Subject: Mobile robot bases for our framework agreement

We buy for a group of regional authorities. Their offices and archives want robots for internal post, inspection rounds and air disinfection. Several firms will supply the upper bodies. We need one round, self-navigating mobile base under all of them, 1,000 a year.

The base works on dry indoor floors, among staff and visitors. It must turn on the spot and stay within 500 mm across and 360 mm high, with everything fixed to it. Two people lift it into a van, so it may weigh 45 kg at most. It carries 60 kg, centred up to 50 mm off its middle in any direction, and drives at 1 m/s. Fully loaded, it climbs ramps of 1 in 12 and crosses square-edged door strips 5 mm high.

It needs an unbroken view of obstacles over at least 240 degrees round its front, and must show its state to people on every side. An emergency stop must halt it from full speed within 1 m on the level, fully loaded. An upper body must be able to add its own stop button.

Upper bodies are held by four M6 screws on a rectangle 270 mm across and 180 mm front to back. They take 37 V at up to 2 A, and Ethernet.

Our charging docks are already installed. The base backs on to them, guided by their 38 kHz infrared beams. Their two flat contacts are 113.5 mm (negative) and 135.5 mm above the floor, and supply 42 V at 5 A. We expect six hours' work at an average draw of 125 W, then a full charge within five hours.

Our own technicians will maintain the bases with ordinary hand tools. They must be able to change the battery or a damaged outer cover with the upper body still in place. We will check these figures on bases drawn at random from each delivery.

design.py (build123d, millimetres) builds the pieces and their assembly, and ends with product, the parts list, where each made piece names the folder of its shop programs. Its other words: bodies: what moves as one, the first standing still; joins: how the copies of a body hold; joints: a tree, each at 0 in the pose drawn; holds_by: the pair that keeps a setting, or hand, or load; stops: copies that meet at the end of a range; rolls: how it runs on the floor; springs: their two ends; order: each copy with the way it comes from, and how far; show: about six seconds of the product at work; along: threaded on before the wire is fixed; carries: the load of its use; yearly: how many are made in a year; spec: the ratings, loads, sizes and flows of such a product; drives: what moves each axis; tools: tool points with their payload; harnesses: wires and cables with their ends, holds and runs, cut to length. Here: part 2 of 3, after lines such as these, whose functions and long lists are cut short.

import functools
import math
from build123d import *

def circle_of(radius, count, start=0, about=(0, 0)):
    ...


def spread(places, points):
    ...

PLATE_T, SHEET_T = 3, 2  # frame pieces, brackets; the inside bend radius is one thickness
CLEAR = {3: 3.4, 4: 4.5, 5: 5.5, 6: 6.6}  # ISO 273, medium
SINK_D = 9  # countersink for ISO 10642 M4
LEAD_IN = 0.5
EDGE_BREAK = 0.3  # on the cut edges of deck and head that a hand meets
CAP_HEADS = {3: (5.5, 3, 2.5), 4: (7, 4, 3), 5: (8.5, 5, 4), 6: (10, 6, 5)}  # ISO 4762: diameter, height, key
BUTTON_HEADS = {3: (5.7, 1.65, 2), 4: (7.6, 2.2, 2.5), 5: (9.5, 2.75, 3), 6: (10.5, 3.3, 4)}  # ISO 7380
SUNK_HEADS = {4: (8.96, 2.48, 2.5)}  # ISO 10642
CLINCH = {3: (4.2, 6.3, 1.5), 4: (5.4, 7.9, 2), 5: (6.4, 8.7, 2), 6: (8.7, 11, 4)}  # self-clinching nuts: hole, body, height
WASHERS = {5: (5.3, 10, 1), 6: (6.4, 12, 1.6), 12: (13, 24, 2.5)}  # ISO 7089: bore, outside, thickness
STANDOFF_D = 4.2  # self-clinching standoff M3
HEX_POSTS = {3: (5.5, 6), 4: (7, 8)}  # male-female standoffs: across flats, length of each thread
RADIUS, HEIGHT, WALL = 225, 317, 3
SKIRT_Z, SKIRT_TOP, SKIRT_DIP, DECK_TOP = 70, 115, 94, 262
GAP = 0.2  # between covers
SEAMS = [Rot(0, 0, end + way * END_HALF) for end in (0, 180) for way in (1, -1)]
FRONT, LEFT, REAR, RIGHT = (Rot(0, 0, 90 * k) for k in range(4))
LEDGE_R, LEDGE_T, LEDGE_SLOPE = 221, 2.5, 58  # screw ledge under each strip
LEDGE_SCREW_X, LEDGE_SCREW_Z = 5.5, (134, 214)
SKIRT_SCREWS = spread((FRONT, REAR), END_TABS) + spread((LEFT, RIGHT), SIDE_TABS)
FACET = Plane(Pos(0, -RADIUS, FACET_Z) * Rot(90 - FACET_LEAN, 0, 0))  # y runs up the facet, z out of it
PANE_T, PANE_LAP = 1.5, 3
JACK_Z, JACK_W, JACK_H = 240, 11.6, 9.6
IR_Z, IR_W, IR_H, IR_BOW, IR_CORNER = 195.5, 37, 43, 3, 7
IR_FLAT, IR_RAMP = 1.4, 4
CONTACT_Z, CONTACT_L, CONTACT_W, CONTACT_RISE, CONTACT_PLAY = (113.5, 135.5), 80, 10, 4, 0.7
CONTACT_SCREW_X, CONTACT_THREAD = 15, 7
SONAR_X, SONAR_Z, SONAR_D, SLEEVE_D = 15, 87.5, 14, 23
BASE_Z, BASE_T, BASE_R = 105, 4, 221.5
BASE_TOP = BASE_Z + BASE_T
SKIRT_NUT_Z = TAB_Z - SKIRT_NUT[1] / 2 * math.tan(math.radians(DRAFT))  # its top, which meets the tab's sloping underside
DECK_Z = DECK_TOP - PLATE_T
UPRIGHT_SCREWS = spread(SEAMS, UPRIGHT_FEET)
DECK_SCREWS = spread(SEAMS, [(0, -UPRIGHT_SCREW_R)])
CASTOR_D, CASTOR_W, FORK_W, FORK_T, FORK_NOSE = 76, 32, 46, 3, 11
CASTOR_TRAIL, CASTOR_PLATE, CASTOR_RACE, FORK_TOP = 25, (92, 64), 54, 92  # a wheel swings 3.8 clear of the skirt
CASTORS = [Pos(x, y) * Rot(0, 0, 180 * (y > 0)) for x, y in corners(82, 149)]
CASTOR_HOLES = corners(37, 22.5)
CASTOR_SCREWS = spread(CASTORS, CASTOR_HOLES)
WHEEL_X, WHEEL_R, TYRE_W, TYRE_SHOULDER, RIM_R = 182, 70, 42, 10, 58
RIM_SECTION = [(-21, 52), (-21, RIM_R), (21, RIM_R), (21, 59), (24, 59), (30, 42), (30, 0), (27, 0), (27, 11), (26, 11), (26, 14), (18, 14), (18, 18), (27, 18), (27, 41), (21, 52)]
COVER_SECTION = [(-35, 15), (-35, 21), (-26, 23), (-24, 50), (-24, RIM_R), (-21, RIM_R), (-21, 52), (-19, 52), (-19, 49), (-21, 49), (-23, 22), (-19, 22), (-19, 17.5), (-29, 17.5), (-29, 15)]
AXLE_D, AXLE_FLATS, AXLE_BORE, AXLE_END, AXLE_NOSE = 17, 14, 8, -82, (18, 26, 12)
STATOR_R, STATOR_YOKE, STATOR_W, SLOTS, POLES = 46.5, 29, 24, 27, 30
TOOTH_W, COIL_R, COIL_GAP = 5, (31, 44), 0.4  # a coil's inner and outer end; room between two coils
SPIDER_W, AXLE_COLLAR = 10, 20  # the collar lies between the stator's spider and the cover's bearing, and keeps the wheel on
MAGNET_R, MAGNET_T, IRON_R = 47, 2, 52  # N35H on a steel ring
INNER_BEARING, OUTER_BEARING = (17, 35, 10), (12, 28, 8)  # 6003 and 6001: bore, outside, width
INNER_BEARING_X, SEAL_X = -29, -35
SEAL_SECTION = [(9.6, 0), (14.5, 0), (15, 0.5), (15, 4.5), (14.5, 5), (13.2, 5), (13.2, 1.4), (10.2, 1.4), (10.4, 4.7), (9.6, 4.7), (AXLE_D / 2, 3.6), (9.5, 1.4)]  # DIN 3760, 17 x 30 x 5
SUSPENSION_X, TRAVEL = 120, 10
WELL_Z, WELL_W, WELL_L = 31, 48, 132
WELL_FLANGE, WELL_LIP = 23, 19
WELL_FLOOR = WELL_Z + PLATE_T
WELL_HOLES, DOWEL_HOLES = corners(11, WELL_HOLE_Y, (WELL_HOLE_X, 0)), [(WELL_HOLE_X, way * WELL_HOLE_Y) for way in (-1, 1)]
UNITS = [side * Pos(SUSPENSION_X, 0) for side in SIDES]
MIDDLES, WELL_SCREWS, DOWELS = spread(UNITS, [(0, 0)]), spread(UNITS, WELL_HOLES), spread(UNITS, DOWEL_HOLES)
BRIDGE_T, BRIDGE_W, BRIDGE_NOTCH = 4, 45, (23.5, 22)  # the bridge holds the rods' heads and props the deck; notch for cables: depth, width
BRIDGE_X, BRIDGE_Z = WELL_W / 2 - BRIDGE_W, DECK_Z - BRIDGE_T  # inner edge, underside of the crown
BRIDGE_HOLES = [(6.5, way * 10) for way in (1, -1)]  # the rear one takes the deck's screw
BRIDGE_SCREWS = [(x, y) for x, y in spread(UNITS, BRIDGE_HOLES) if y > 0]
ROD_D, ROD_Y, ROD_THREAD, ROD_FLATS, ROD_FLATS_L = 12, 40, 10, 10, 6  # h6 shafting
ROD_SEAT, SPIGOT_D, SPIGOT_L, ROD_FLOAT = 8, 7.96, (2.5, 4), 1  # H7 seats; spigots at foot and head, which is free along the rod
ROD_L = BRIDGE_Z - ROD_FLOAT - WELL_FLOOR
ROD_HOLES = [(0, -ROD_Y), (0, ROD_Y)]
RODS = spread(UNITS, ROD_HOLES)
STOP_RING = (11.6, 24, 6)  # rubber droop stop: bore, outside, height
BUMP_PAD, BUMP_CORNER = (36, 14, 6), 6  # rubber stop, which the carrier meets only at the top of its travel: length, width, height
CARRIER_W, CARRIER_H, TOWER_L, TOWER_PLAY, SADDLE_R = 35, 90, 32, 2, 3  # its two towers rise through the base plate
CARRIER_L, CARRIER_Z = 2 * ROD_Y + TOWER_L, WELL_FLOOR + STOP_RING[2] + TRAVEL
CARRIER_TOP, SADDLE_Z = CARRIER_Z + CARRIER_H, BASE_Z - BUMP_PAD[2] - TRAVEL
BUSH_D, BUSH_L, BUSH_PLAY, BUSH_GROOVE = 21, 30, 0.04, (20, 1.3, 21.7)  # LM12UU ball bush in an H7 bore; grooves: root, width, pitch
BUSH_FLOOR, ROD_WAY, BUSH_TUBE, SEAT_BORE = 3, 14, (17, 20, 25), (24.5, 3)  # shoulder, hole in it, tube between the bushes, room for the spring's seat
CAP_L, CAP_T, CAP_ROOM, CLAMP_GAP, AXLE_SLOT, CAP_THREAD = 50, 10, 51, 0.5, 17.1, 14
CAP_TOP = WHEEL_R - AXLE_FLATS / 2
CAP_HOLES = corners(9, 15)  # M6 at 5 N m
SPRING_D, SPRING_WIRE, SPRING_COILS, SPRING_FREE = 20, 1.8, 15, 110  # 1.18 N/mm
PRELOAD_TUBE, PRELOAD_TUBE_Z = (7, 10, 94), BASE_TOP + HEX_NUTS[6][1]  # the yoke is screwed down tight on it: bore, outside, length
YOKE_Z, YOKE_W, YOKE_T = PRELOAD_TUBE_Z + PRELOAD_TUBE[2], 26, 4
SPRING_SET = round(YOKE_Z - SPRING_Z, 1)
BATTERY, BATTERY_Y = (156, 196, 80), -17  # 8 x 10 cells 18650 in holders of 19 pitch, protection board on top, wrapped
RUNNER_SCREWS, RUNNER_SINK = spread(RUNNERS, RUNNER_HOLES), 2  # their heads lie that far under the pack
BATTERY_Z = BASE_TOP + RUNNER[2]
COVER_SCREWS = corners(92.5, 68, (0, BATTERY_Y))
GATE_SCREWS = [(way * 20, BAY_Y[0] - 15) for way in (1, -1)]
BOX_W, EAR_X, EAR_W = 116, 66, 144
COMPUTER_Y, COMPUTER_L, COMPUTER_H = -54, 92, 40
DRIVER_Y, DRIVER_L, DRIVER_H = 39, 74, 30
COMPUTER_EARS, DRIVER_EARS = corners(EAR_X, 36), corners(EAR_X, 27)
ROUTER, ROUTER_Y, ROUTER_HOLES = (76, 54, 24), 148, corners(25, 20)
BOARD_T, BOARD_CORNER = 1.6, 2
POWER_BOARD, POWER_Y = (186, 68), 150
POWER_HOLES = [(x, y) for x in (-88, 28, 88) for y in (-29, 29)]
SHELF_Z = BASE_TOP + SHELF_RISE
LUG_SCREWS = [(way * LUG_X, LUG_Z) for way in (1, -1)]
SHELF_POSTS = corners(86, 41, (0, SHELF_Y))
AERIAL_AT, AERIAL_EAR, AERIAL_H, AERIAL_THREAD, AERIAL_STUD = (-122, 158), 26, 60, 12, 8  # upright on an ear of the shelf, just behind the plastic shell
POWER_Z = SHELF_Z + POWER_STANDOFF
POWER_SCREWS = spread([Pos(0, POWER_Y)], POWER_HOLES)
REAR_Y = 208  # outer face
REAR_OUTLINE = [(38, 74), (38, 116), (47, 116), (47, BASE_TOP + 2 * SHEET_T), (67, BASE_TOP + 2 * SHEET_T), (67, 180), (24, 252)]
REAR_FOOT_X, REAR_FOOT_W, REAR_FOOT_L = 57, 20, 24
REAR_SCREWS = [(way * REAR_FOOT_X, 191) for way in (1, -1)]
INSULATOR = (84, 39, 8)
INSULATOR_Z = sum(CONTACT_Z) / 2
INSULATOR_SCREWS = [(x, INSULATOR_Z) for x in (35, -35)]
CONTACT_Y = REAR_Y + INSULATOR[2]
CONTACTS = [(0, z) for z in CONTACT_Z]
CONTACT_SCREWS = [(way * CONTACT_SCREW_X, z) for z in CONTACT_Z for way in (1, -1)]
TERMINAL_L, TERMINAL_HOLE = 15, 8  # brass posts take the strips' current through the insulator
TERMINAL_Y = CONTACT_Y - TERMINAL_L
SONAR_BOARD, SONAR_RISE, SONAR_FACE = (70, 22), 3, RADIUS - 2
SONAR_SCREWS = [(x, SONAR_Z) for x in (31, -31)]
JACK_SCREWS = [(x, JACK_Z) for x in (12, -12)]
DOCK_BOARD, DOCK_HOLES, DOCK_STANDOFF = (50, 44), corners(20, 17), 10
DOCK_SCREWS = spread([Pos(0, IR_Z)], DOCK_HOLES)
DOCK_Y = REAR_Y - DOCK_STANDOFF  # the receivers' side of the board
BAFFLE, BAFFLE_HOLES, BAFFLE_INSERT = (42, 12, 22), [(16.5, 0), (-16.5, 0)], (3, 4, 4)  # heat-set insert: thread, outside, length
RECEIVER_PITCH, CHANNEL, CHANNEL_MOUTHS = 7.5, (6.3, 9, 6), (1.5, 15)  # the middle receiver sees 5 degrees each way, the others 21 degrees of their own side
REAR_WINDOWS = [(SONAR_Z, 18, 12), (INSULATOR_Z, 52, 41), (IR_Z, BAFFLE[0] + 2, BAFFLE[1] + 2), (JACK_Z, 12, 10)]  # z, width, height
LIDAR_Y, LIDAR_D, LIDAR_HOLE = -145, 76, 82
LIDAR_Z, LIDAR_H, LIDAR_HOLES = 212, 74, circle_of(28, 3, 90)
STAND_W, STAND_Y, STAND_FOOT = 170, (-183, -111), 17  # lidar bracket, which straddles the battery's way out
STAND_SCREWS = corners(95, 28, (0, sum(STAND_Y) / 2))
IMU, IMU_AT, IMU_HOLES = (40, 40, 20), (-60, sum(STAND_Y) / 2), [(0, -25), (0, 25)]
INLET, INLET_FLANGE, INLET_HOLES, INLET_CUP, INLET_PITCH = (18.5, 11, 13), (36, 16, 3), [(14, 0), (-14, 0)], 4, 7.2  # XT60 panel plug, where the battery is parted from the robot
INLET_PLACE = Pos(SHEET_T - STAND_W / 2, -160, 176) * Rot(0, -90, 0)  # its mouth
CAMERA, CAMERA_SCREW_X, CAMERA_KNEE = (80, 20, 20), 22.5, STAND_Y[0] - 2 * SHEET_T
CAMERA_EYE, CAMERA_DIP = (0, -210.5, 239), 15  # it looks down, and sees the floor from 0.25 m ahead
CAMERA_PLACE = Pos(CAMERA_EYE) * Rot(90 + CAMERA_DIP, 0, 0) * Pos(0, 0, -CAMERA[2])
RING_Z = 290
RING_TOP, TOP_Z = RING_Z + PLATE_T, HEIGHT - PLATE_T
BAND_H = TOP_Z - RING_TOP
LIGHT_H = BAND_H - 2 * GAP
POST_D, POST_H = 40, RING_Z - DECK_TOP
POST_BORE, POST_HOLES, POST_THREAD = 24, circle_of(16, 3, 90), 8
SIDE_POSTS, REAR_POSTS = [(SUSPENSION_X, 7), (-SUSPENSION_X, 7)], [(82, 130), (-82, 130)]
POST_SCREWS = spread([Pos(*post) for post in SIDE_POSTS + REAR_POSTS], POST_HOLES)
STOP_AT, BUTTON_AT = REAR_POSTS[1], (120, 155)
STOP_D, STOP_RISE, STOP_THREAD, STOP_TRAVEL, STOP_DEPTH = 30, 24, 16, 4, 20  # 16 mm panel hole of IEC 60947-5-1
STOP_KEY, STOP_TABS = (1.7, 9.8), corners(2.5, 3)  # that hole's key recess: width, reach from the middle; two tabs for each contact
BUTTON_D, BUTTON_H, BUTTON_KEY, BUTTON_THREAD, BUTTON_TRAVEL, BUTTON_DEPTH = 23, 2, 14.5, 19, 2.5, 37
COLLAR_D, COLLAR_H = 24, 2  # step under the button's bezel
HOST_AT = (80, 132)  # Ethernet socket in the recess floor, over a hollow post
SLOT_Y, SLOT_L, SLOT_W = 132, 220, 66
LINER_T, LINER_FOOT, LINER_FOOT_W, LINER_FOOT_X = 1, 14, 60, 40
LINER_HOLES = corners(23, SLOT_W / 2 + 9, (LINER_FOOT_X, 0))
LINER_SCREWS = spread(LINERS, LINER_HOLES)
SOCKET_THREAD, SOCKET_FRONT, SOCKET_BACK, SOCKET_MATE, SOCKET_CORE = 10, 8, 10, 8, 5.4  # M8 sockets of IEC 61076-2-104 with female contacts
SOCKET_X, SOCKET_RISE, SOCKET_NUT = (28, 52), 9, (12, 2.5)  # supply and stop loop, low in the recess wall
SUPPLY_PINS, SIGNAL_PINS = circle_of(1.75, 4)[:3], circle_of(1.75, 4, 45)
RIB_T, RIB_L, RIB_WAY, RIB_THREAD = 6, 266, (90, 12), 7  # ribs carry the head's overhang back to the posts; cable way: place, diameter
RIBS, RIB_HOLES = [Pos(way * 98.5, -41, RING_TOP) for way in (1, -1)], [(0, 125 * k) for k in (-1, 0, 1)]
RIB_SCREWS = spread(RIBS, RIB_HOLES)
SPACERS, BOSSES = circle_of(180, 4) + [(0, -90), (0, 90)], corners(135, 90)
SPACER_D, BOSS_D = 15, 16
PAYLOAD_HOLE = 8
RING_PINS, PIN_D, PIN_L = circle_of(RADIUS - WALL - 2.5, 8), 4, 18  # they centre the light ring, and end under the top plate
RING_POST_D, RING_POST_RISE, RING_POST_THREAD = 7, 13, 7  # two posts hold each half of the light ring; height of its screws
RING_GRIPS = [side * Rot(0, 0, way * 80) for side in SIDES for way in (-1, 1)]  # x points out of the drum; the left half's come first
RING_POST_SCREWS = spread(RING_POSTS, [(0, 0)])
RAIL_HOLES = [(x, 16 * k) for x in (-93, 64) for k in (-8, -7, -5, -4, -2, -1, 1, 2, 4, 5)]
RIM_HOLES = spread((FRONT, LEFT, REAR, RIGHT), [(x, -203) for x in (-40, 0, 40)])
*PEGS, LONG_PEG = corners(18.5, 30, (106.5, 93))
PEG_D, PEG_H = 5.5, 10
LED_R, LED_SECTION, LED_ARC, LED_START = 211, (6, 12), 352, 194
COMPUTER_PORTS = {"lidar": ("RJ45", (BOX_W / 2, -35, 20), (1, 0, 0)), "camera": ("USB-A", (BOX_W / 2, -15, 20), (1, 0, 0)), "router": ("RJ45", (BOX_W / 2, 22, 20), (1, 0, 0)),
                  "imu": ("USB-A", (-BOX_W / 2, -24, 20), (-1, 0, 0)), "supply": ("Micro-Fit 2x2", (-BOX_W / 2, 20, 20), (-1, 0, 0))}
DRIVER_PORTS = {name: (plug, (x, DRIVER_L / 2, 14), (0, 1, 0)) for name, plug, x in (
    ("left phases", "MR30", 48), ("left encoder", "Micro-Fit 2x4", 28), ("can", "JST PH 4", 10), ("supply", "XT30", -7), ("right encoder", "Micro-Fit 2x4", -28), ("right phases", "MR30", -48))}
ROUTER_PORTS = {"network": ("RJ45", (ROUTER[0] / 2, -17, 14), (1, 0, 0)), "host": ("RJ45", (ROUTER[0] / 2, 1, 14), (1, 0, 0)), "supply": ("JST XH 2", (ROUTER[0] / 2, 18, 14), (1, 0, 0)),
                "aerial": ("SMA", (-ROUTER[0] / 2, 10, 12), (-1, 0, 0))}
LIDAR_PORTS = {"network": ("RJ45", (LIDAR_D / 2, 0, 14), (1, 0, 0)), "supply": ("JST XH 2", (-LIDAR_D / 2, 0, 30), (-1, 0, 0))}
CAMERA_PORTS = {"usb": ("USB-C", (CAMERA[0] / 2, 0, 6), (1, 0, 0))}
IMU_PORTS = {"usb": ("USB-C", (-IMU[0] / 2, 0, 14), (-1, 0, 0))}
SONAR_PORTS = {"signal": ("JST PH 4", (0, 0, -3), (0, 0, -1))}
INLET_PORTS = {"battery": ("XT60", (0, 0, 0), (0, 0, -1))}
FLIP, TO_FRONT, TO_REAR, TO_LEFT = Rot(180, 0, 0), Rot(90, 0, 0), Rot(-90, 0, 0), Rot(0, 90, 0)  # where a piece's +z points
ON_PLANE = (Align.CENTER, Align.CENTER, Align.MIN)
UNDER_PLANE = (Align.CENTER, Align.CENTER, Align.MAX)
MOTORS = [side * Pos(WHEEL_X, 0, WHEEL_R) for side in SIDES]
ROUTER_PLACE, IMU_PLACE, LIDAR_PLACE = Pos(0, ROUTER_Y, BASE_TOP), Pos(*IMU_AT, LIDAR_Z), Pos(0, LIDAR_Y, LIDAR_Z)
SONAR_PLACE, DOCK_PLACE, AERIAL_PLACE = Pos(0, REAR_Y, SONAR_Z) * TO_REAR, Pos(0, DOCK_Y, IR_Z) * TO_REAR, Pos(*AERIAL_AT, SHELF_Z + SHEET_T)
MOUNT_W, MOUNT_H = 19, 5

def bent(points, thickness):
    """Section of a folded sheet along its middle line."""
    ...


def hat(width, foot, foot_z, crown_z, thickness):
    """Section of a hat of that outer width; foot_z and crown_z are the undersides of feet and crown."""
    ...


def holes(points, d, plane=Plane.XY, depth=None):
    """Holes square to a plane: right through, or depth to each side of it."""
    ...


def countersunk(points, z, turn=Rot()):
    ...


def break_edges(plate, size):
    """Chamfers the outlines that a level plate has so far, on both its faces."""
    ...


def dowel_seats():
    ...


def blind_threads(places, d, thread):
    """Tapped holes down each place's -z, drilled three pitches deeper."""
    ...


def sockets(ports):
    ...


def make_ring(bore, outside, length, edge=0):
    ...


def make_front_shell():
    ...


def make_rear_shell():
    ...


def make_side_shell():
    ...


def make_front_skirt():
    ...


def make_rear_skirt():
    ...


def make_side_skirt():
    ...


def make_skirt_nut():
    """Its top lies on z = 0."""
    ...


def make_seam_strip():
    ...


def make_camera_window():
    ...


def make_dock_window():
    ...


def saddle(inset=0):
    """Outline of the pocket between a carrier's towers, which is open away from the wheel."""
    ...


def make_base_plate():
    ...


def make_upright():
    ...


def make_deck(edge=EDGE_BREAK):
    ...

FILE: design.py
def make_lidar_bracket():
    crown = LIDAR_Z - SHEET_T / 2
    tip = (CAMERA_PLACE * Pos(0, CAMERA[1] / 2, -SHEET_T / 2)).position
    nod = tip.Z - (CAMERA_KNEE - tip.Y) / math.tan(math.radians(CAMERA_DIP))
    with BuildPart() as bracket:
        with BuildSketch(Plane.XZ.offset(-STAND_Y[1])):
            add(hat(STAND_W, STAND_FOOT, BASE_TOP, LIDAR_Z - SHEET_T, SHEET_T))
        extrude(amount=STAND_Y[1] - STAND_Y[0])
        with BuildSketch(Plane.YZ):  # flange for the camera
            add(bent([(STAND_Y[0], crown), (CAMERA_KNEE, crown), (CAMERA_KNEE, nod), (tip.Y, tip.Z)], SHEET_T))
        extrude(amount=CAMERA_SCREW_X + 10, both=True)
        with BuildSketch(Plane(INLET_PLACE)):
            Rectangle(INLET[0] + 2 * GAP, INLET[1] + 2 * GAP)
        extrude(amount=SHEET_T, mode=Mode.SUBTRACT)
        holes(INLET_HOLES, 3, Plane(INLET_PLACE), 2 * SHEET_T)
        holes(spread([IMU_PLACE], IMU_HOLES), 3)
        holes(STAND_SCREWS + spread([LIDAR_PLACE], LIDAR_HOLES), CLEAR[3])
        holes([(way * CAMERA_SCREW_X, 0) for way in (1, -1)], CLEAR[3], Plane(CAMERA_PLACE), 2 * SHEET_T)
    return bracket.part


def make_rear_bracket():
    web, foot = REAR_Y - SHEET_T / 2, BASE_TOP + SHEET_T / 2
    face = Plane.XZ.offset(-REAR_Y)
    with BuildPart() as bracket:
        with BuildSketch(face) as outline:
            Polygon(*REAR_OUTLINE, *[(-x, z) for x, z in reversed(REAR_OUTLINE)], align=None)
            fillet(outline.vertices().filter_by(lambda v: abs(v.Y - BASE_TOP - 2 * SHEET_T) > 0.1), 2)
            for z, width, height in REAR_WINDOWS:
                with Locations((0, z)):
                    RectangleRounded(width, height, 2, mode=Mode.SUBTRACT)
        extrude(amount=SHEET_T)
        with BuildSketch(Plane.YZ.offset(REAR_FOOT_X), Plane.YZ.offset(-REAR_FOOT_X)):
            add(bent([(REAR_Y - REAR_FOOT_L, foot), (web, foot), (web, foot + 10)], SHEET_T))
        extrude(amount=REAR_FOOT_W / 2, both=True)
        holes(REAR_SCREWS, CLINCH[4][0])
        holes(INSULATOR_SCREWS + LUG_SCREWS, CLEAR[4], face)
        holes(DOCK_SCREWS, STANDOFF_D, face)
        holes(SONAR_SCREWS + JACK_SCREWS, CLINCH[3][0], face)
    return bracket.part


def make_dock_baffle():
    """Stands on the dock board, and gives each receiver a channel of its own."""
    (width, height, room), (slit, flare), depth = CHANNEL, CHANNEL_MOUTHS, BAFFLE[2]
    half = width / 2
    with BuildPart() as baffle:
        Box(*BAFFLE, align=ON_PLANE)
        fillet(baffle.edges().filter_by(Axis.Z), 2)
        with BuildSketch(Plane.XZ):
            Polygon((0, 0), (half, 0), (half, room), (slit, depth), (0, depth), align=None)
            with Locations((RECEIVER_PITCH, 0)):
                Polygon((-half, 0), (half, 0), (half, room), (flare - RECEIVER_PITCH, depth), (0, depth), (-half, room), align=None)
            mirror(about=Plane.YZ)
        extrude(amount=height / 2, both=True, mode=Mode.SUBTRACT)
        holes(BAFFLE_HOLES, BAFFLE_INSERT[1], depth=BAFFLE_INSERT[2] + 2)
    return baffle.part


def make_insulator():
    with BuildPart() as block:
        with BuildSketch(Plane.XZ.offset(-CONTACT_Y)):
            with Locations((0, INSULATOR_Z)):
                RectangleRounded(*INSULATOR[:2], 4)
        extrude(amount=INSULATOR[2])
        holes(CONTACT_SCREWS, CLEAR[4], Plane.XZ)
        holes(CONTACTS, TERMINAL_HOLE, Plane.XZ)
        holes(INSULATOR_SCREWS, 4, Plane.XZ)
    return block.part


def make_charging_strip():
    """Its back lies on z = 0; its face follows the drum."""
    with BuildPart() as strip:
        with BuildSketch():
            SlotOverall(CONTACT_L, CONTACT_W)
        extrude(amount=20)
        with Locations(Pos(0, 0, -CONTACT_Y) * TO_FRONT):
            Cylinder(RADIUS + CONTACT_RISE, 2 * CONTACT_W, mode=Mode.INTERSECT)
        blind_threads([Pos(way * CONTACT_SCREW_X, 0) * FLIP for way in (1, -1)], 4, CONTACT_THREAD)
        blind_threads([FLIP], 3, CONTACT_THREAD)
    return strip.part


# Suspension: drawn about the middle between its rods, with the wheel toward +x

def make_motor_well():
    inner, floor = -WELL_W / 2, WELL_Z + PLATE_T / 2
    relief = 2 * PLATE_T + 1.5
    with BuildPart() as well:
        with BuildSketch(Plane.YZ):
            add(hat(WELL_L, WELL_FLANGE, BASE_Z - PLATE_T, WELL_Z, PLATE_T))
        extrude(amount=WELL_W / 2, both=True)
        with Locations((inner, 0, WELL_Z)):
            Box(2 * relief, 2 * WELL_L, 2 * relief, mode=Mode.SUBTRACT)
        with BuildSketch(Plane.XZ):  # stiffening lip
            add(bent([(0, floor), (inner + PLATE_T / 2, floor), (inner + PLATE_T / 2, WELL_Z + WELL_LIP)], PLATE_T))
        extrude(amount=WELL_L / 2 - relief, both=True)
        holes(WELL_HOLES, CLEAR[5])
        dowel_seats()
        holes(ROD_HOLES, ROD_SEAT)  # H7
    return well.part


def make_spring_bridge():
    with BuildPart() as bridge:
        with BuildSketch(Plane.YZ.offset(BRIDGE_X)):
            add(hat(WELL_L, WELL_FLANGE, BASE_TOP, BRIDGE_Z, BRIDGE_T))
        extrude(amount=BRIDGE_W)
        with BuildSketch(Plane.XY.offset(BRIDGE_Z)):
            with Locations((BRIDGE_X, 0)):
                SlotOverall(2 * BRIDGE_NOTCH[0], BRIDGE_NOTCH[1])
        extrude(amount=BRIDGE_T, mode=Mode.SUBTRACT)
        holes(WELL_HOLES, CLEAR[5])
        dowel_seats()
        holes(ROD_HOLES, ROD_SEAT)  # H7
        holes(BRIDGE_HOLES, 5)
    return bridge.part


def make_carrier():
    with BuildPart() as pocket:
        with BuildSketch(Plane.XY.offset(SADDLE_Z)):
            add(saddle())
        extrude(amount=CARRIER_H)
        fillet(pocket.edges().group_by(Axis.Z)[0], SADDLE_R)
    with BuildPart() as carrier:
        with Locations((0, 0, CARRIER_Z)):
            Box(CARRIER_W, CARRIER_L, CARRIER_H, align=ON_PLANE)
        add(pocket.part, mode=Mode.SUBTRACT)
        with Locations(*[(x, y, CARRIER_TOP) for x, y in ROD_HOLES]):
            CounterBoreHole(BUSH_D / 2, SEAT_BORE[0] / 2, SEAT_BORE[1], CARRIER_H - BUSH_FLOOR)  # H7
        chamfer(carrier.edges().filter_by(GeomType.CIRCLE).filter_by(lambda e: abs(e.radius - BUSH_D / 2) < 0.01).group_by(Axis.Z)[-1], LEAD_IN)
        holes(ROD_HOLES, ROD_WAY)
        with Locations((0, 0, CAP_TOP + CLAMP_GAP)):
            Box(2 * CARRIER_W, CAP_ROOM, WHEEL_R, align=UNDER_PLANE, mode=Mode.SUBTRACT)
        with Locations((0, 0, CAP_TOP + AXLE_FLATS)):
            Box(2 * CARRIER_W, AXLE_SLOT, WHEEL_R, align=UNDER_PLANE, mode=Mode.SUBTRACT)
        blind_threads([Pos(x, y, CAP_TOP + CLAMP_GAP) * FLIP for x, y in CAP_HOLES], 6, CAP_THREAD)
    return carrier.part


def make_axle_cap():
    with BuildPart() as cap:
        Box(CARRIER_W, CAP_L, CAP_T, align=UNDER_PLANE)
        holes(CAP_HOLES, CLEAR[6])
    return cap.part


def make_guide_rod():
    """Its lower shoulder lies on z = 0."""
    foot, head = SPIGOT_L
    with BuildPart() as rod:
        Cylinder(ROD_D / 2, ROD_L, align=ON_PLANE)
        chamfer(rod.edges().filter_by(GeomType.CIRCLE), LEAD_IN)
        with Locations((0, 0, -foot)):
            Cylinder(SPIGOT_D / 2, foot + ROD_L + head, align=ON_PLANE)
        ends = rod.edges().filter_by(GeomType.CIRCLE).group_by(Axis.Z)
        chamfer(ends[0] + ends[-1], LEAD_IN)
        with BuildSketch(Plane.XZ):  # flats for a spanner
            with Locations(*[(way * (ROD_FLATS + ROD_D) / 2, ROD_L) for way in (1, -1)]):
                SlotCenterToCenter(2 * ROD_FLATS_L, ROD_D, rotation=90)
        extrude(amount=ROD_D, both=True, mode=Mode.SUBTRACT)
        blind_threads([Pos(0, 0, -foot) * FLIP], 5, ROD_THREAD)
    return rod.part


def make_bush_tube():
    return make_ring(*BUSH_TUBE)


def make_spring():
    return make_ring(SPRING_D - 2 * SPRING_WIRE, SPRING_D, SPRING_SET)  # the room that the coils fill


def make_stop_ring():
    return make_ring(*STOP_RING)


def make_bump_pad():
    with BuildPart() as pad:
        with BuildSketch():
            RectangleRounded(*BUMP_PAD[:2], BUMP_CORNER)
        extrude(amount=BUMP_PAD[2])
    return pad.part


def make_preload_tube():
    return make_ring(*PRELOAD_TUBE)


def make_spring_yoke():
    with BuildPart() as yoke:
        with BuildSketch():
            SlotCenterToCenter(2 * ROD_Y, YOKE_W, rotation=90)
        extrude(amount=YOKE_T)
        holes(ROD_HOLES, ROD_D + 1)
        holes([(0, 0)], CLEAR[6])
    return yoke.part


# Head

def make_post():
    with BuildPart() as post:
        add(make_ring(POST_BORE, POST_D, POST_H, LEAD_IN))
        blind_threads([Pos(x, y) * end for x, y in POST_HOLES for end in (Pos(0, 0, POST_H), FLIP)], 4, POST_THREAD)
    return post.part


def make_ring_plate(edge=EDGE_BREAK):
    with BuildPart() as plate:
        with Locations((0, 0, RING_Z)):
            Cylinder(RADIUS, PLATE_T, align=ON_PLANE)
        break_edges(plate, edge)
        holes(SIDE_POSTS, POST_BORE - 1)
        holes([STOP_AT], STOP_THREAD + 0.2)
        with Locations((*STOP_AT, RING_Z)):
            Box(*STOP_KEY, PLATE_T, align=(Align.CENTER, Align.MAX, Align.MIN), mode=Mode.SUBTRACT)
        holes([HOST_AT], SOCKET_THREAD + 0.2)
        holes(RIB_SCREWS + RING_POST_SCREWS, CLEAR[3])
        holes(DECK_SCREWS, SINK_D + 2)  # a driver reaches the deck's screws here
        holes(POST_SCREWS, CLEAR[4])
        countersunk(SPACERS, RING_Z, FLIP)  # one lies over the lidar
        holes(BOSSES, CLEAR[6])
        holes(RING_PINS, PIN_D)
        holes(LINER_SCREWS + [LONG_PEG], 3)
    return plate.part


def make_top_plate(edge=EDGE_BREAK):
    with BuildPart() as plate:
        with BuildSketch(Plane.XY.offset(TOP_Z)):
            Circle(RADIUS)
            with Locations((0, SLOT_Y)):
                SlotOverall(SLOT_L, SLOT_W, mode=Mode.SUBTRACT)
        extrude(amount=PLATE_T)
        break_edges(plate, edge)
        holes(BOSSES, PAYLOAD_HOLE)
        holes(RING_PINS, CLEAR[PIN_D])
        holes(RIM_HOLES, 4)
        holes(RAIL_HOLES + PEGS, 3)
        if edge:
            chamfer(plate.faces().sort_by(Axis.Z)[-1].edges().filter_by(GeomType.CIRCLE).filter_by(lambda e: e.radius < PAYLOAD_HOLE), edge)
        countersunk(SPACERS, HEIGHT)
    return plate.part


def make_head_rib():
    with BuildPart() as rib:
        Box(RIB_T, RIB_L, BAND_H, align=ON_PLANE)
        holes([(RIB_WAY[0], BAND_H / 2)], RIB_WAY[1], Plane.YZ)
        blind_threads([Pos(*hole) * FLIP for hole in RIB_HOLES], 3, RIB_THREAD)
    return rib.part


def make_light_ring():
    """The left half, which comes out sideways under the top plate."""
    with BuildPart() as half:
        add(make_ring(2 * (RADIUS - WALL), 2 * RADIUS, LIGHT_H))
        split(bisect_by=Plane.YZ.offset(GAP), keep=Keep.TOP)
        with Locations(*[grip * Pos(RADIUS, 0, RING_POST_RISE) * TO_LEFT for grip in RING_GRIPS[:2]]):
            Cylinder(CLEAR[3] / 2, 4 * WALL, mode=Mode.SUBTRACT)
    return half.part


def make_ring_post():
    """Its cross thread runs along x."""
    with BuildPart() as post:
        Cylinder(RING_POST_D / 2, LIGHT_H, align=ON_PLANE)
        blind_threads([FLIP], 3, RING_POST_THREAD)
        holes([(0, RING_POST_RISE)], 3, Plane.YZ)
    return post.part


def make_spacer():
    return make_ring(4, SPACER_D, BAND_H, LEAD_IN)


def make_payload_boss():
    return make_ring(6, BOSS_D, BAND_H, LEAD_IN)


def make_recess_wall():
    wall, foot = (SLOT_W + LINER_T) / 2, LINER_T / 2
    with BuildPart() as liner:
        with BuildSketch():
            SlotOverall(SLOT_L + 2 * LINER_T, SLOT_W + 2 * LINER_T)
            SlotOverall(SLOT_L, SLOT_W, mode=Mode.SUBTRACT)
        extrude(amount=LIGHT_H)
        split(bisect_by=Plane.YZ.offset(GAP), keep=Keep.TOP)
        with Locations((LINER_FOOT_X, 0)):  # reliefs beside the feet
            Box(LINER_FOOT_W + 3 * LINER_T, 2 * SLOT_W, 6 * LINER_T, mode=Mode.SUBTRACT)
        with BuildSketch(Plane.YZ.offset(LINER_FOOT_X)):
            for way in (1, -1):
                add(bent([(way * wall, 5), (way * wall, foot), (way * (wall + LINER_FOOT), foot)], LINER_T))
        extrude(amount=LINER_FOOT_W / 2, both=True)
        holes(LINER_HOLES, CLEAR[3])
    return liner.part


def make_socket_wall():
    with BuildPart() as liner:
        add(make_recess_wall())
        holes([(x, SOCKET_RISE) for x in SOCKET_X], SOCKET_THREAD + 0.2, Plane.XZ.offset(SLOT_W / 2), 2 * LINER_T)
    return liner.part


# Circuit boards

def bare_board(size, screw_holes):
    with BuildPart() as board:
        with BuildSketch():
            RectangleRounded(*size, BOARD_CORNER)
        extrude(amount=BOARD_T)
        holes(screw_holes, 3.2)
    return board.part


def make_power_board():
    return bare_board(POWER_BOARD, POWER_HOLES)


def make_dock_board():
    return bare_board(DOCK_BOARD, DOCK_HOLES + BAFFLE_HOLES)


# Bought: hub motor, its axle along x and its cap toward +x

def make_motor_axle():
    shoulder, tip, nose_d = AXLE_NOSE
    flats_end, collar = SUSPENSION_X + CARRIER_W / 2 - WHEEL_X, INNER_BEARING_X + INNER_BEARING[2]
    with BuildPart() as axle:
        with BuildSketch():
            Polygon((AXLE_END, AXLE_BORE / 2), (-STATOR_W / 2, AXLE_BORE / 2), (-STATOR_W / 2, 0), (tip, 0), (tip, nose_d / 2), (shoulder, nose_d / 2),
                    (shoulder, AXLE_D / 2), (AXLE_END + LEAD_IN, AXLE_D / 2), (AXLE_END, AXLE_D / 2 - LEAD_IN), align=None)
        revolve(axis=Axis.X)
        with BuildSketch(Plane.YZ.offset(collar)):
            Circle(AXLE_COLLAR / 2)
            Circle(AXLE_D / 2, mode=Mode.SUBTRACT)
        extrude(amount=-SPIDER_W / 2 - collar)
        with Locations(*[(flats_end, 0, way * (AXLE_FLATS + AXLE_D) / 2) for way in (1, -1)]):
            Box(2 * CARRIER_W, AXLE_D, AXLE_D, align=(Align.MAX, Align.CENTER, Align.CENTER), mode=Mode.SUBTRACT)
        holes([(-STATOR_W / 2 - 3.5, 0)], 6, Plane.XY.offset(AXLE_D / 2), AXLE_D / 2)  # the leads' way from the bore to the stator
    return axle.part


def make_motor_stator():
    with BuildPart() as stator:
        with BuildSketch(Plane.YZ):
            Circle(STATOR_YOKE)
            with PolarLocations(STATOR_R, SLOTS):
                Rectangle(2 * (STATOR_R - STATOR_YOKE + 1), TOOTH_W)
                Rectangle(4, 8.5)
            Circle(STATOR_R, mode=Mode.INTERSECT)
            Circle(STATOR_YOKE - 6, mode=Mode.SUBTRACT)
        extrude(amount=STATOR_W / 2, both=True)
        with BuildSketch(Plane.YZ):  # spider, pressed on the axle's knurl
            Circle(STATOR_YOKE - 3)
            Circle(AXLE_D / 2, mode=Mode.SUBTRACT)
            with PolarLocations(17, 6):
                Circle(4, mode=Mode.SUBTRACT)
        extrude(amount=SPIDER_W / 2, both=True)
    return stator.part


def make_motor_winding():
    with BuildPart() as coil:  # it widens with its slots
        for r in COIL_R:
            with BuildSketch(Plane.XZ.offset(-r)):
                RectangleRounded(STATOR_W + 7, 2 * r * math.tan(math.pi / SLOTS) - COIL_GAP, 3)
        loft(ruled=True)
        Box(STATOR_W, 2 * STATOR_R, TOOTH_W, mode=Mode.SUBTRACT)
    with BuildPart() as winding:
        with Locations(*[Rot(k * 360 / SLOTS, 0, 0) for k in range(SLOTS)]):
            add(coil.part)
        with BuildSketch(Plane.YZ.offset(-STATOR_W / 2 - 1)):  # links between the coils
            Circle(STATOR_YOKE + 4)
            Circle(STATOR_YOKE, mode=Mode.SUBTRACT)
        extrude(amount=-2)
    return winding.part


def make_motor_sensor_board():
    with BuildPart() as board:
        with BuildSketch(Plane.YZ.offset(-STATOR_W / 2)):
            Circle(STATOR_YOKE - 1)
            Circle(AXLE_D / 2 + 2, mode=Mode.SUBTRACT)
        extrude(amount=-BOARD_T)
        with BuildSketch(Plane.YZ.offset(-STATOR_W / 2 - BOARD_T)):  # encoder chip and three Hall switches
            with PolarLocations(20, 4):
                Rectangle(5, 5)
        extrude(amount=-2.4)
    return board.part


def make_motor_magnets():
    with BuildPart() as ring:
        with BuildSketch(Plane.YZ):
            Circle(IRON_R)
            Circle(MAGNET_R + MAGNET_T, mode=Mode.SUBTRACT)
            with PolarLocations(MAGNET_R, POLES):
                Rectangle(MAGNET_T + 0.5, 9, align=(Align.MIN, Align.CENTER))
        extrude(amount=STATOR_W / 2 + 1, both=True)
    return ring.part


def make_motor_rim():
    with BuildPart() as rim:
        with BuildSketch():
            Polygon(*reversed(RIM_SECTION), align=None)
        revolve(axis=Axis.X)
    return rim.part


def make_motor_cover():
    with BuildPart() as cover:
        with BuildSketch():
            Polygon(*reversed(COVER_SECTION), align=None)
        revolve(axis=Axis.X)
        with BuildSketch(Plane.YZ.offset(COVER_SECTION[3][0])):  # heads of its six screws
            with PolarLocations((IRON_R + RIM_R) / 2, 6):
                Circle(2.7)
                RegularPolygon(1.2, 6, mode=Mode.SUBTRACT)
        extrude(amount=-2)
    return cover.part


def make_tyre():
    half, crown = TYRE_W / 2, 1.5
    with BuildPart() as tyre:
        with BuildSketch() as section:
            with BuildLine():
                Polyline((-half, WHEEL_R - crown), (-half, RIM_R), (half, RIM_R), (half, WHEEL_R - crown))
                ThreePointArc((half, WHEEL_R - crown), (0, WHEEL_R), (-half, WHEEL_R - crown))
            make_face()
            fillet(section.vertices().group_by(Axis.Y)[-1], TYRE_SHOULDER)
        revolve(axis=Axis.X)
    return tyre.part


def make_motor_shaft_seal():
    with BuildPart() as seal:
        with BuildSketch(Plane.XZ):
            Polygon(*SEAL_SECTION, align=None)
        revolve(axis=Axis.Z)
    return seal.part


def make_bearing_ring(size, outer):
    bore, outside, width = size
    race = bore + (outside - bore) / 3
    return make_ring(race + 0.1, outside, width, 0.3) if outer else make_ring(bore, race, width)


# Bought: castor, standing on the floor about its swivel axis, its wheel toward -y

def make_castor_plate():
    with BuildPart() as plate:
        with BuildSketch(Plane.XY.offset(BASE_Z)):
            RectangleRounded(*CASTOR_PLATE, 9)
        extrude(amount=-FORK_T)
        with BuildSketch(Plane.XZ):  # upper ball race and riveted king pin
            under = FORK_TOP - FORK_T - 0.1
            Polygon((0, under - 3), (9, under - 3), (9, under), (6, under), (6, FORK_TOP + 5), (CASTOR_RACE / 2, FORK_TOP + 5), (CASTOR_RACE / 2 - 4, BASE_Z - FORK_T), (0, BASE_Z - FORK_T), align=None)
        revolve(axis=Axis.Z)
        holes(CASTOR_HOLES, CLEAR[6])
    return plate.part


def make_castor_fork():
    axle, nose, back = (-CASTOR_TRAIL, CASTOR_D / 2), -CASTOR_TRAIL - FORK_NOSE, CASTOR_RACE / 2
    with BuildPart() as fork:
        for inset, mode in ((0, Mode.ADD), (FORK_T, Mode.SUBTRACT)):  # pressed hood: round about the king pin, flat along the wheel
            with BuildSketch():
                Circle(back - inset)
                Rectangle(FORK_W - 2 * inset, inset - nose, align=(Align.CENTER, Align.MAX))
            extrude(amount=FORK_TOP - inset, mode=mode)
        with BuildSketch(Plane.YZ):
            with BuildLine():
                toe = CenterArc(axle, FORK_NOSE, 180, 110)
                heel = TangentArc(toe @ 1, (back + 1, FORK_TOP - 10), tangent=toe % 1)
                Polyline(heel @ 1, (back + 1, FORK_TOP), (-back, FORK_TOP), (nose, CASTOR_D), toe @ 0)
            make_face()
        extrude(amount=FORK_W, both=True, mode=Mode.INTERSECT)
        with Locations((0, 0, FORK_TOP)):  # lower ball race
            Cone(back - 3, back, 5, align=ON_PLANE)
        holes([(0, 0)], 12.1)
        with Locations(Pos(0, *axle) * TO_LEFT):  # through axle with its two heads
            Cylinder(4, FORK_W)
            with Locations((0, 0, FORK_W / 2 + 3.5), (0, 0, -FORK_W / 2 - 3.5)):
                Cylinder(6, 7)
    return fork.part


def make_castor_wheel():
    with BuildPart() as wheel:
        with BuildSketch() as section:
            with Locations((0, 4.05)):
                Rectangle(CASTOR_W, CASTOR_D / 2 - 4.05, align=(Align.CENTER, Align.MIN))
            fillet(section.vertices().group_by(Axis.Y)[-1], CASTOR_W / 2 - 1)
            with Locations((0, 4.05)):
                Rectangle(FORK_W - 2 * FORK_T - 0.4, 7, align=(Align.CENTER, Align.MIN))
        revolve(axis=Axis.X)
    return wheel.part


# Bought: electrics

def make_battery():
    with BuildPart() as pack:
        Box(*BATTERY, align=ON_PLANE)
        fillet(pack.edges(), 4)
    return pack.part

def finned_box(length, height, ears, ports):
    with BuildPart() as box:
        Box(BOX_W, length, height, align=ON_PLANE)
        fillet(box.edges().filter_by(Axis.Y).group_by(Axis.Z)[-1], 2)
        Box(EAR_W, length, SHEET_T, align=ON_PLANE)
        with Locations((0, 0, height)):
            with GridLocations(8, 0, 13, 1):
                Box(5, length, 12, mode=Mode.SUBTRACT)
        holes(ears, CLEAR[4])
        sockets(ports)
    return box.part


def make_computer():
    return finned_box(COMPUTER_L, COMPUTER_H, COMPUTER_EARS, COMPUTER_PORTS)


def make_servo_driver():
    return finned_box(DRIVER_L, DRIVER_H, DRIVER_EARS, DRIVER_PORTS)


def make_router():
    with BuildPart() as router:
        Box(*ROUTER, align=ON_PLANE)
        fillet(router.edges().filter_by(Axis.X), 2)
        blind_threads([Pos(*hole) * FLIP for hole in ROUTER_HOLES], 3, 5)
        sockets(ROUTER_PORTS)
        with Locations(Pos(ROUTER_PORTS["aerial"][1]) * TO_LEFT):  # the aerial's jack
            Cylinder(3.2, 5, align=ON_PLANE)
    return router.part


def make_aerial():
    with BuildPart() as aerial:
        Cone(9, 6, AERIAL_H, align=ON_PLANE)
        fillet(aerial.edges().sort_by(Axis.Z)[-1], 3)
        Cylinder(AERIAL_THREAD / 2, AERIAL_STUD, align=UNDER_PLANE)
    return aerial.part


def make_battery_inlet():
    """Its mouth lies on z = 0, and its flange behind the panel."""
    with BuildPart() as inlet:
        Box(*INLET, align=ON_PLANE)
        with BuildSketch(Plane.XY.offset(SHEET_T)):
            RectangleRounded(*INLET_FLANGE[:2], 4)
        extrude(amount=INLET_FLANGE[2])
        holes(INLET_HOLES, CLEAR[3])
        sockets(INLET_PORTS)
        with GridLocations(INLET_PITCH, 0, 2, 1):  # pins and their solder cups
            Cylinder(1.8, INLET[2] + INLET_CUP, align=ON_PLANE)
    return inlet.part


def make_inertial_sensor():
    with BuildPart() as sensor:
        Box(*IMU, align=ON_PLANE)
        fillet(sensor.edges().filter_by(Axis.Z), 4)
        with BuildSketch():
            SlotOverall(IMU[1] + 20, 14, rotation=90)
        extrude(amount=SHEET_T)
        holes(IMU_HOLES, CLEAR[3])
        sockets(IMU_PORTS)
    return sensor.part


def make_lidar():
    r, sill = LIDAR_D / 2, DECK_TOP + 1 - LIDAR_Z
    with BuildPart() as lidar:
        with BuildSketch(Plane.XZ):
            Polygon((0, 0), (r, 0), (r, sill), (r - 0.5, sill), (r - 0.5, LIDAR_H - 1), (r - 1.5, LIDAR_H), (0, LIDAR_H), align=None)
        revolve(axis=Axis.Z)
        blind_threads([Pos(*hole) * FLIP for hole in LIDAR_HOLES], 3, 7)
        sockets(LIDAR_PORTS)
    return lidar.part


def make_depth_camera():
    with BuildPart() as camera:
        Box(*CAMERA, align=ON_PLANE)
        fillet(camera.edges().filter_by(Axis.Z), 3)
        holes([(-25, 0), (-8, 0), (25, 0)], 9, Plane.XY.offset(CAMERA[2]), 1)  # lenses and projector
        blind_threads([Pos(way * CAMERA_SCREW_X, 0) * FLIP for way in (1, -1)], 3, 7)
        sockets(CAMERA_PORTS)
    return camera.part


def make_sonar():
    feet = [(x, 0) for x, _ in SONAR_SCREWS]
    with BuildPart() as sonar:
        with Locations((0, 0, SONAR_RISE)):
            Box(*SONAR_BOARD, BOARD_T, align=ON_PLANE)
            Box(12.5, 7, 6, align=UNDER_PLANE)
        with Locations(*feet):
            Cylinder(3, SONAR_RISE, align=ON_PLANE)
        holes(feet, CLEAR[3])
        sockets(SONAR_PORTS)
    return sonar.part


def make_sonar_transducer():
    """Its bare face lies on z = 0."""
    with BuildPart() as can:
        Cylinder(SONAR_D / 2, SONAR_FACE - REAR_Y - SONAR_RISE - BOARD_T, align=UNDER_PLANE)
        chamfer(can.edges().sort_by(Axis.Z)[-1], LEAD_IN)
    return can.part


def make_sonar_sleeve():
    """Open ring that grips a transducer well behind its face, which lies on z = 0."""
    r, bore = SLEEVE_D / 2, SONAR_D / 2
    with BuildPart() as sleeve:
        with BuildSketch(Plane.XZ):
            Polygon((bore, -8), (r, -8), (r, 2.5), (r - 0.5, 3), (bore + 1, 3), (bore + 1, -3), (bore, -3), align=None)
        revolve(axis=Axis.Z)
    return sleeve.part


def make_charge_socket():
    """For a 5.5 x 2.5 barrel plug."""
    length = RADIUS - GAP - REAR_Y
    with BuildPart() as socket:
        Box(JACK_W, JACK_H, length, align=ON_PLANE)
        with BuildSketch():
            SlotOverall(32, JACK_H)
        extrude(amount=SHEET_T)
        with BuildSketch(Plane.XY.offset(length)):
            Circle(3)
            Circle(1.25, mode=Mode.SUBTRACT)
        extrude(amount=-10, mode=Mode.SUBTRACT)
        with GridLocations(5, 0, 2, 1):
            Box(0.5, 3, 6, align=UNDER_PLANE)
        holes([(x, 0) for x, _ in JACK_SCREWS], CLEAR[3])
    return socket.part


def make_panel_socket(pins):
    with BuildPart() as socket:
        Cylinder(SOCKET_THREAD / 2, SOCKET_FRONT, align=ON_PLANE)
        Cylinder(6.5, 2, align=UNDER_PLANE)
        Cylinder(SOCKET_THREAD / 2, SOCKET_BACK - 3, align=UNDER_PLANE)
        with Locations(*pins):  # solder cups
            Cylinder(0.7, SOCKET_BACK, align=UNDER_PLANE)
        with BuildSketch(Plane.XY.offset(SOCKET_FRONT)):  # room for the plug's screw, and the contacts sunk in the insert
            Circle(SOCKET_MATE / 2)
            Circle(SOCKET_CORE / 2, mode=Mode.SUBTRACT)
            with Locations(*pins):
                Circle(0.55)
        extrude(amount=1 - SOCKET_FRONT, mode=Mode.SUBTRACT)
    return socket.part


def make_loop_plug():
    """Closes both stop channels where the upper body has no stop button of its own; the socket's mouth lies on z = 0."""
    with BuildPart() as plug:
        Cylinder(5, 18, align=ON_PLANE)
        fillet(plug.edges().sort_by(Axis.Z)[-1], 2)
        with BuildSketch():
            Circle(SOCKET_MATE / 2)
            Circle(SOCKET_CORE / 2 + 0.1, mode=Mode.SUBTRACT)
            with Locations(*SIGNAL_PINS):
                Circle(0.5)
        extrude(amount=2 - SOCKET_FRONT)
    return plug.part


def make_stop_switch():
    with BuildPart() as body:
        Cylinder(10, 4, align=ON_PLANE)
        fillet(body.edges().group_by(Axis.Z)[-1], 1)
        Cylinder(STOP_THREAD / 2, 9, align=UNDER_PLANE)
        Cylinder(STOP_THREAD / 2 - 1, STOP_DEPTH - 4, align=UNDER_PLANE)
        Box(STOP_KEY[0] - 0.3, STOP_KEY[1] - 0.3, 2, align=(Align.CENTER, Align.MAX, Align.MAX))  # lug against turning
        with Locations(*STOP_TABS):
            Box(0.5, 2.8, STOP_DEPTH, align=UNDER_PLANE)
        holes([(0, 0)], 10.2, Plane.XY.offset(4), 4 + STOP_TRAVEL)
    return body.part


def make_stop_mushroom():
    with BuildPart() as head:
        with Locations((0, 0, STOP_RISE)):
            Cylinder(STOP_D / 2, 11, align=UNDER_PLANE)
        fillet(head.edges().group_by(Axis.Z)[-1], 4)
        Cylinder(5, STOP_RISE - 1, align=ON_PLANE)
    return head.part


def make_power_button():
    with BuildPart() as button:
        Cylinder(BUTTON_D / 2, COLLAR_H + BUTTON_H, align=ON_PLANE)
        chamfer(button.edges().group_by(Axis.Z)[-1], LEAD_IN)
        Cylinder(COLLAR_D / 2, COLLAR_H, align=ON_PLANE)
        Cylinder(BUTTON_THREAD / 2, 16, align=UNDER_PLANE)
        Cylinder(BUTTON_THREAD / 2 - 1, BUTTON_DEPTH - 7, align=UNDER_PLANE)
        with GridLocations(4.75, 0, 3, 1):
            Box(0.5, 2.8, BUTTON_DEPTH, align=UNDER_PLANE)
        holes([(0, 0)], BUTTON_KEY + 0.2, Plane.XY.offset(COLLAR_H + BUTTON_H), 2 * BUTTON_TRAVEL)
    return button.part


def make_power_key():
    with BuildPart() as key:
        with Locations((0, 0, BUTTON_H - BUTTON_TRAVEL)):
            Cylinder(BUTTON_KEY / 2, BUTTON_TRAVEL + 0.3, align=ON_PLANE)
        fillet(key.edges().sort_by(Axis.Z)[-1], 0.25)
    return key.part


def make_led_strip():
    with BuildPart() as strip:
        with BuildSketch(Plane.XZ):
            with Locations((LED_R, 0)):
                Rectangle(*LED_SECTION, align=(Align.CENTER, Align.MIN))
        revolve(axis=Axis.Z, revolution_arc=LED_ARC)
    return strip.part


# Bought: standard parts

@functools.cache
def make_screw(name):
    """A socket screw by its name, such as ISO7380 M4x8."""
    standard, size = name.split(" M")
    d, length = map(int, size.split("x"))
    head, height, key = {"ISO4762": CAP_HEADS, "ISO7380": BUTTON_HEADS, "ISO10642": SUNK_HEADS}[standard][d]
    top = 0 if standard == "ISO10642" else height
    with BuildPart() as screw:
        with BuildSketch(Plane.XZ):
            with BuildLine():
                shank = Polyline((0, top), (0, -length), (0.4 * d, -length), (d / 2, 0.1 * d - length), (d / 2, top - height), (head / 2, 0))
                if standard == "ISO7380":
                    rim = Line(shank @ 1, (head / 2, 0.15 * height))
                    dome = RadiusArc(rim @ 1, (0.65 * key, top), -0.6 * head)
                    Line(dome @ 1, shank @ 0)
                elif standard == "ISO4762":
                    Polyline(shank @ 1, (head / 2, 0.9 * top), (0.45 * head, top), shank @ 0)
                else:
                    Line(shank @ 1, shank @ 0)
            make_face()
        revolve(axis=Axis.Z)
        with BuildSketch(Plane.XY.offset(top)):
            RegularPolygon(key / 2, 6, major_radius=False)
        extrude(amount=-0.6 * height, mode=Mode.SUBTRACT)
    return screw.part


def make_clinch_nut(d):
    shank, body, height = CLINCH[d]
    with BuildPart() as nut:
        Cylinder(body / 2, height, align=ON_PLANE)
        Cylinder(shank / 2, 0.9, align=UNDER_PLANE)
        holes([(0, 0)], d)
    return nut.part


def make_nut(thread, flats, height, insert_top=None):
    with BuildPart() as nut:
        with BuildSketch():
            RegularPolygon(flats / 2, 6, major_radius=False)
        extrude(amount=height)
        if insert_top:
            Cylinder(0.47 * flats, insert_top, align=ON_PLANE)
            chamfer(nut.edges().sort_by(Axis.Z)[-1], LEAD_IN)
        holes([(0, 0)], thread)
    return nut.part


def make_insert(thread, outside, length):
    with BuildPart() as insert:
        Cylinder(outside / 2, length, align=UNDER_PLANE)
        holes([(0, 0)], thread)
    return insert.part


def make_pin(d, length):
    """A dowel, a stud or a length of threaded rod."""
    with BuildPart() as pin:
        Cylinder(d / 2, abs(length), align=ON_PLANE if length > 0 else UNDER_PLANE)
        chamfer(pin.edges().filter_by(GeomType.CIRCLE), 0.1 * d)
    return pin.part


def make_fixing_ring():
    """The stop button's; a tubular key reaches its notches through the post."""
    with BuildPart() as ring:
        add(make_ring(STOP_THREAD, 20, 4))
        holes(circle_of(10, 4), 2)
    return ring.part


def make_hex_post(d, length):
    flats, stud = HEX_POSTS[d]
    with BuildPart() as post:
        with BuildSketch():
            RegularPolygon(flats / 2, 6, major_radius=False, rotation=30)
        extrude(amount=length)
        Cylinder(d / 2, stud, align=UNDER_PLANE)
        blind_threads([Pos(0, 0, length)], d, stud)
    return post.part


def make_peg(height):
    with BuildPart() as peg:
        Cylinder(PEG_D / 2, height, align=ON_PLANE)
        Cylinder(1.5, 6, align=UNDER_PLANE)
        blind_threads([Pos(0, 0, height)], 3, 6)
    return peg.part


def make_bush():
    root, width, pitch = BUSH_GROOVE
    with BuildPart() as bush:
        add(make_ring(ROD_D + BUSH_PLAY, BUSH_D, BUSH_L, 0.4))
        with BuildSketch(*[Plane.XY.offset((BUSH_L + way * pitch) / 2) for way in (1, -1)]):
            Circle(BUSH_D)
            Circle(root / 2, mode=Mode.SUBTRACT)
        extrude(amount=width / 2, both=True, mode=Mode.SUBTRACT)
        for end in (0, BUSH_L):  # the wiper seals lie a little inside the sleeve
            holes([(0, 0)], 17.4, Plane.XY.offset(end), 0.6)
    return bush.part


def make_grommet(size, panel):
    hole, bore, head, height = size
    r, top, catch = hole / 2 - 0.05, 1.5, -panel - GAP
    with BuildPart() as grommet:
        with BuildSketch(Plane.XZ):
            Polygon((bore / 2, top), (bore / 2, 0), (r - 1, -1), (r - 1, top - height), (r - 0.3, top - height), (r + 0.5, catch), (r, catch), (r, 0), (head / 2, 0), (head / 2, top), align=None)
        revolve(axis=Axis.Z)
        fillet(grommet.edges().filter_by(GeomType.CIRCLE).group_by(Axis.Z)[-1], 0.8)
        with BuildSketch(Plane.XY.offset(-1)):  # slits between its four fingers
            with PolarLocations(r, 4):
                Rectangle(4, 1.4)
        extrude(amount=-height, mode=Mode.SUBTRACT)
    return grommet.part


def make_tie_mount():
    """The cable runs along x; the tie passes under the bridge."""
    with BuildPart() as mount:
        with BuildSketch():
            RectangleRounded(MOUNT_W, MOUNT_W, 2)
        extrude(amount=1.5)
        Box(9, 7, MOUNT_H, align=ON_PLANE)
        with Locations((0, 0, 1.5)):
            Box(5, 7, 2, align=ON_PLANE, mode=Mode.SUBTRACT)
    return mount.part


def on(points, z, turn=Rot()):
    """Places on a level face."""
    return [Pos(x, y, z) * turn for x, y in points]


def behind(points, y, turn=TO_REAR):
    """Places (x, z) on an upright face at the rear."""
    return [Pos(x, y, z) * turn for x, z in points]


SCREWS = {
    "Castor screw": ("ISO4762 M6x12", on(CASTOR_SCREWS, BASE_Z - FORK_T, FLIP)),
    "Upright screw": ("ISO7380 M5x10", on(UPRIGHT_SCREWS, BASE_Z, FLIP)),
    "Clamp screw": ("ISO4762 M6x20", on(spread(UNITS, CAP_HOLES), CAP_TOP - CAP_T, FLIP)),
    "Rod foot screw": ("ISO7380 M5x10", on(RODS, WELL_Z - WASHERS[5][2], FLIP)),
    "Well screw": ("ISO4762 M5x20", on(WELL_SCREWS, BASE_Z - PLATE_T, FLIP)),  # tight in the base plate; their ends take the bridge
    "Bridge screw": ("ISO4762 M5x8", on(BRIDGE_SCREWS, DECK_TOP)),
    "Runner screw": ("ISO10642 M4x10", on(RUNNER_SCREWS, BATTERY_Z - RUNNER_SINK)),
    "Battery stop screw": ("ISO4762 M4x8", on(GATE_SCREWS, BASE_TOP + PLATE_T)),
    "Inlet screw": ("ISO7380 M3x5", [INLET_PLACE * Pos(*hole, SHEET_T + INLET_FLANGE[2]) for hole in INLET_HOLES]),
    "Cover screw": ("ISO7380 M4x6", on(COVER_SCREWS, BASE_TOP + SHEET_T)),
    "Router screw": ("ISO7380 M3x8", on(spread([ROUTER_PLACE], ROUTER_HOLES), BASE_Z, FLIP)),
    "Sensor screw": ("ISO7380 M3x5", on(spread([IMU_PLACE], IMU_HOLES), LIDAR_Z + SHEET_T)),
    "Lidar screw": ("ISO7380 M3x8", on(spread([LIDAR_PLACE], LIDAR_HOLES), LIDAR_Z - SHEET_T, FLIP)),
    "Camera screw": ("ISO7380 M3x8", [CAMERA_PLACE * Pos(way * CAMERA_SCREW_X, 0, -SHEET_T) * FLIP for way in (1, -1)]),
    "Lidar bracket screw": ("ISO4762 M3x5", on(STAND_SCREWS, BASE_TOP + SHEET_T)),
    "Rear bracket screw": ("ISO7380 M4x8", on(REAR_SCREWS, BASE_Z, FLIP)),
    "Lug screw": ("ISO7380 M4x8", behind(LUG_SCREWS, REAR_Y)),
    "Contact screw": ("ISO4762 M4x14", behind(CONTACT_SCREWS, REAR_Y, TO_FRONT)),
    "Terminal screw": ("ISO7380 M3x5", behind(CONTACTS, TERMINAL_Y, TO_FRONT)),  # a ring terminal lifts each 0.8 off its post
    "Insulator screw": ("ISO7380 M4x10", behind(INSULATOR_SCREWS, REAR_Y - SHEET_T, TO_FRONT)),
    "Sonar screw": ("ISO7380 M3x8", behind(SONAR_SCREWS, REAR_Y + SONAR_RISE + BOARD_T)),
    "Socket screw": ("ISO7380 M3x6", behind(JACK_SCREWS, REAR_Y + SHEET_T)),
    "Dock board screw": ("ISO7380 M3x6", behind(DOCK_SCREWS, DOCK_Y - BOARD_T, TO_FRONT)),
    "Baffle screw": ("ISO7380 M3x6", [DOCK_PLACE * Pos(*hole, -BOARD_T) * FLIP for hole in BAFFLE_HOLES]),
    "Shelf screw": ("ISO7380 M4x8", on(SHELF_POSTS, SHELF_Z + SHEET_T)),
    "Power board screw": ("ISO7380 M3x6", on(POWER_SCREWS, POWER_Z + BOARD_T)),
    "Post foot screw": ("ISO10642 M4x10", on(POST_SCREWS, DECK_Z, FLIP)),
    "Post head screw": ("ISO7380 M4x10", on(POST_SCREWS, RING_TOP)),
    "Deck screw": ("ISO10642 M4x10", on(DECK_SCREWS, DECK_TOP)),
    "Spacer screw": ("ISO10642 M4x10", on(SPACERS, RING_Z, FLIP)),
    "Rib screw": ("ISO7380 M3x8", on(RIB_SCREWS, RING_Z, FLIP)),
    "Ring post screw": ("ISO7380 M3x8", on(RING_POST_SCREWS, RING_Z, FLIP)),
    "Light screw": ("ISO7380 M3x8", [grip * Pos(RADIUS, 0, RING_TOP + RING_POST_RISE) * TO_LEFT for grip in RING_GRIPS]),
    "Boss screw": ("ISO7380 M6x12", on(BOSSES, RING_Z, FLIP)),
    "Wall screw": ("ISO7380 M3x4", on(LINER_SCREWS, RING_TOP + LINER_T)),
    "Top screw": ("ISO10642 M4x10", on(SPACERS, HEIGHT)),
    "Skirt screw": ("ISO7380 M4x12", on(SKIRT_SCREWS, BASE_TOP)),
    "Shell screw": ("ISO7380 M3x6", [seam * Pos(way * LEDGE_SCREW_X, -LEDGE_R, z) * TO_FRONT for seam in SEAMS for way in (1, -1) for z in LEDGE_SCREW_Z]),
}
NUTS = {  # thread, places, the piece that they are pressed into, copies of that piece
    "Castor nut": (6, on(CASTOR_SCREWS, BASE_TOP), "Base plate", 1),
    "Upright nut": (5, on(UPRIGHT_SCREWS, BASE_TOP + PLATE_T), "Upright", 4),
    "Deck nut": (4, on(DECK_SCREWS, DECK_Z - PLATE_T, FLIP), "Upright", 4),
    "Lug nut": (4, behind(LUG_SCREWS, REAR_Y - 2 * SHEET_T, TO_FRONT), "Shelf", 1),
    "Rear bracket nut": (4, on(REAR_SCREWS, BASE_TOP + SHEET_T), "Rear bracket", 1),
    "Panel nut": (3, behind(SONAR_SCREWS + JACK_SCREWS, REAR_Y - SHEET_T, TO_FRONT), "Rear bracket", 1),
}


def each(places, piece):
    return [place * piece for place in places]


def screws(name):
    return each(SCREWS[name][1], make_screw(SCREWS[name][0]))


def nuts(name):
    return each(NUTS[name][1], make_clinch_nut(NUTS[name][0]))


def in_motors(x):
    return [motor * Pos(x, 0) * TO_LEFT for motor in MOTORS]


if __name__ == "__main__":
    assembly = Compound(children=[
        Pos() * make_base_plate(),  # Base plate-1
        *each(SEAMS, make_upright()),  # Upright
        Pos() * make_deck(),  # Deck-1
        FRONT * make_front_shell(),  # Front shell-1
        REAR * make_rear_shell(),  # Rear shell-1
        *each((LEFT, RIGHT), make_side_shell()),  # Side shell
        FRONT * make_front_skirt(),  # Front skirt-1
        REAR * make_rear_skirt(),  # Rear skirt-1
        *each((LEFT, RIGHT), make_side_skirt()),  # Side skirt
        *each(on(SKIRT_SCREWS[:8], SKIRT_NUT_Z) + on(SKIRT_SCREWS[8:], SKIRT_NUT_Z, LEFT), make_skirt_nut()),  # Skirt nut
        *each(SEAMS, make_seam_strip()),  # Seam strip
        FACET.offset(-PANE_T).location * make_camera_window(),  # Camera window-1
        Pos(0, RADIUS - IR_FLAT - PANE_T, IR_Z) * TO_REAR * make_dock_window(),  # Dock window-1
        *each(CASTORS, make_castor_plate()),  # Castor plate
        *each(CASTORS, make_castor_fork()),  # Castor fork
        *each([castor * Pos(0, -CASTOR_TRAIL, CASTOR_D / 2) for castor in CASTORS], make_castor_wheel()),  # Castor wheel
        *each(UNITS, make_motor_well()),  # Motor well
        *each(UNITS, make_spring_bridge()),  # Spring bridge
        *each(UNITS, make_carrier()),  # Carrier
        *each(on(MIDDLES, CAP_TOP), make_axle_cap()),  # Axle cap
        *each(on(RODS, WELL_FLOOR), make_guide_rod()),  # Guide rod
        *each(on(RODS, WELL_Z, FLIP), make_ring(*WASHERS[5])),  # Rod washer
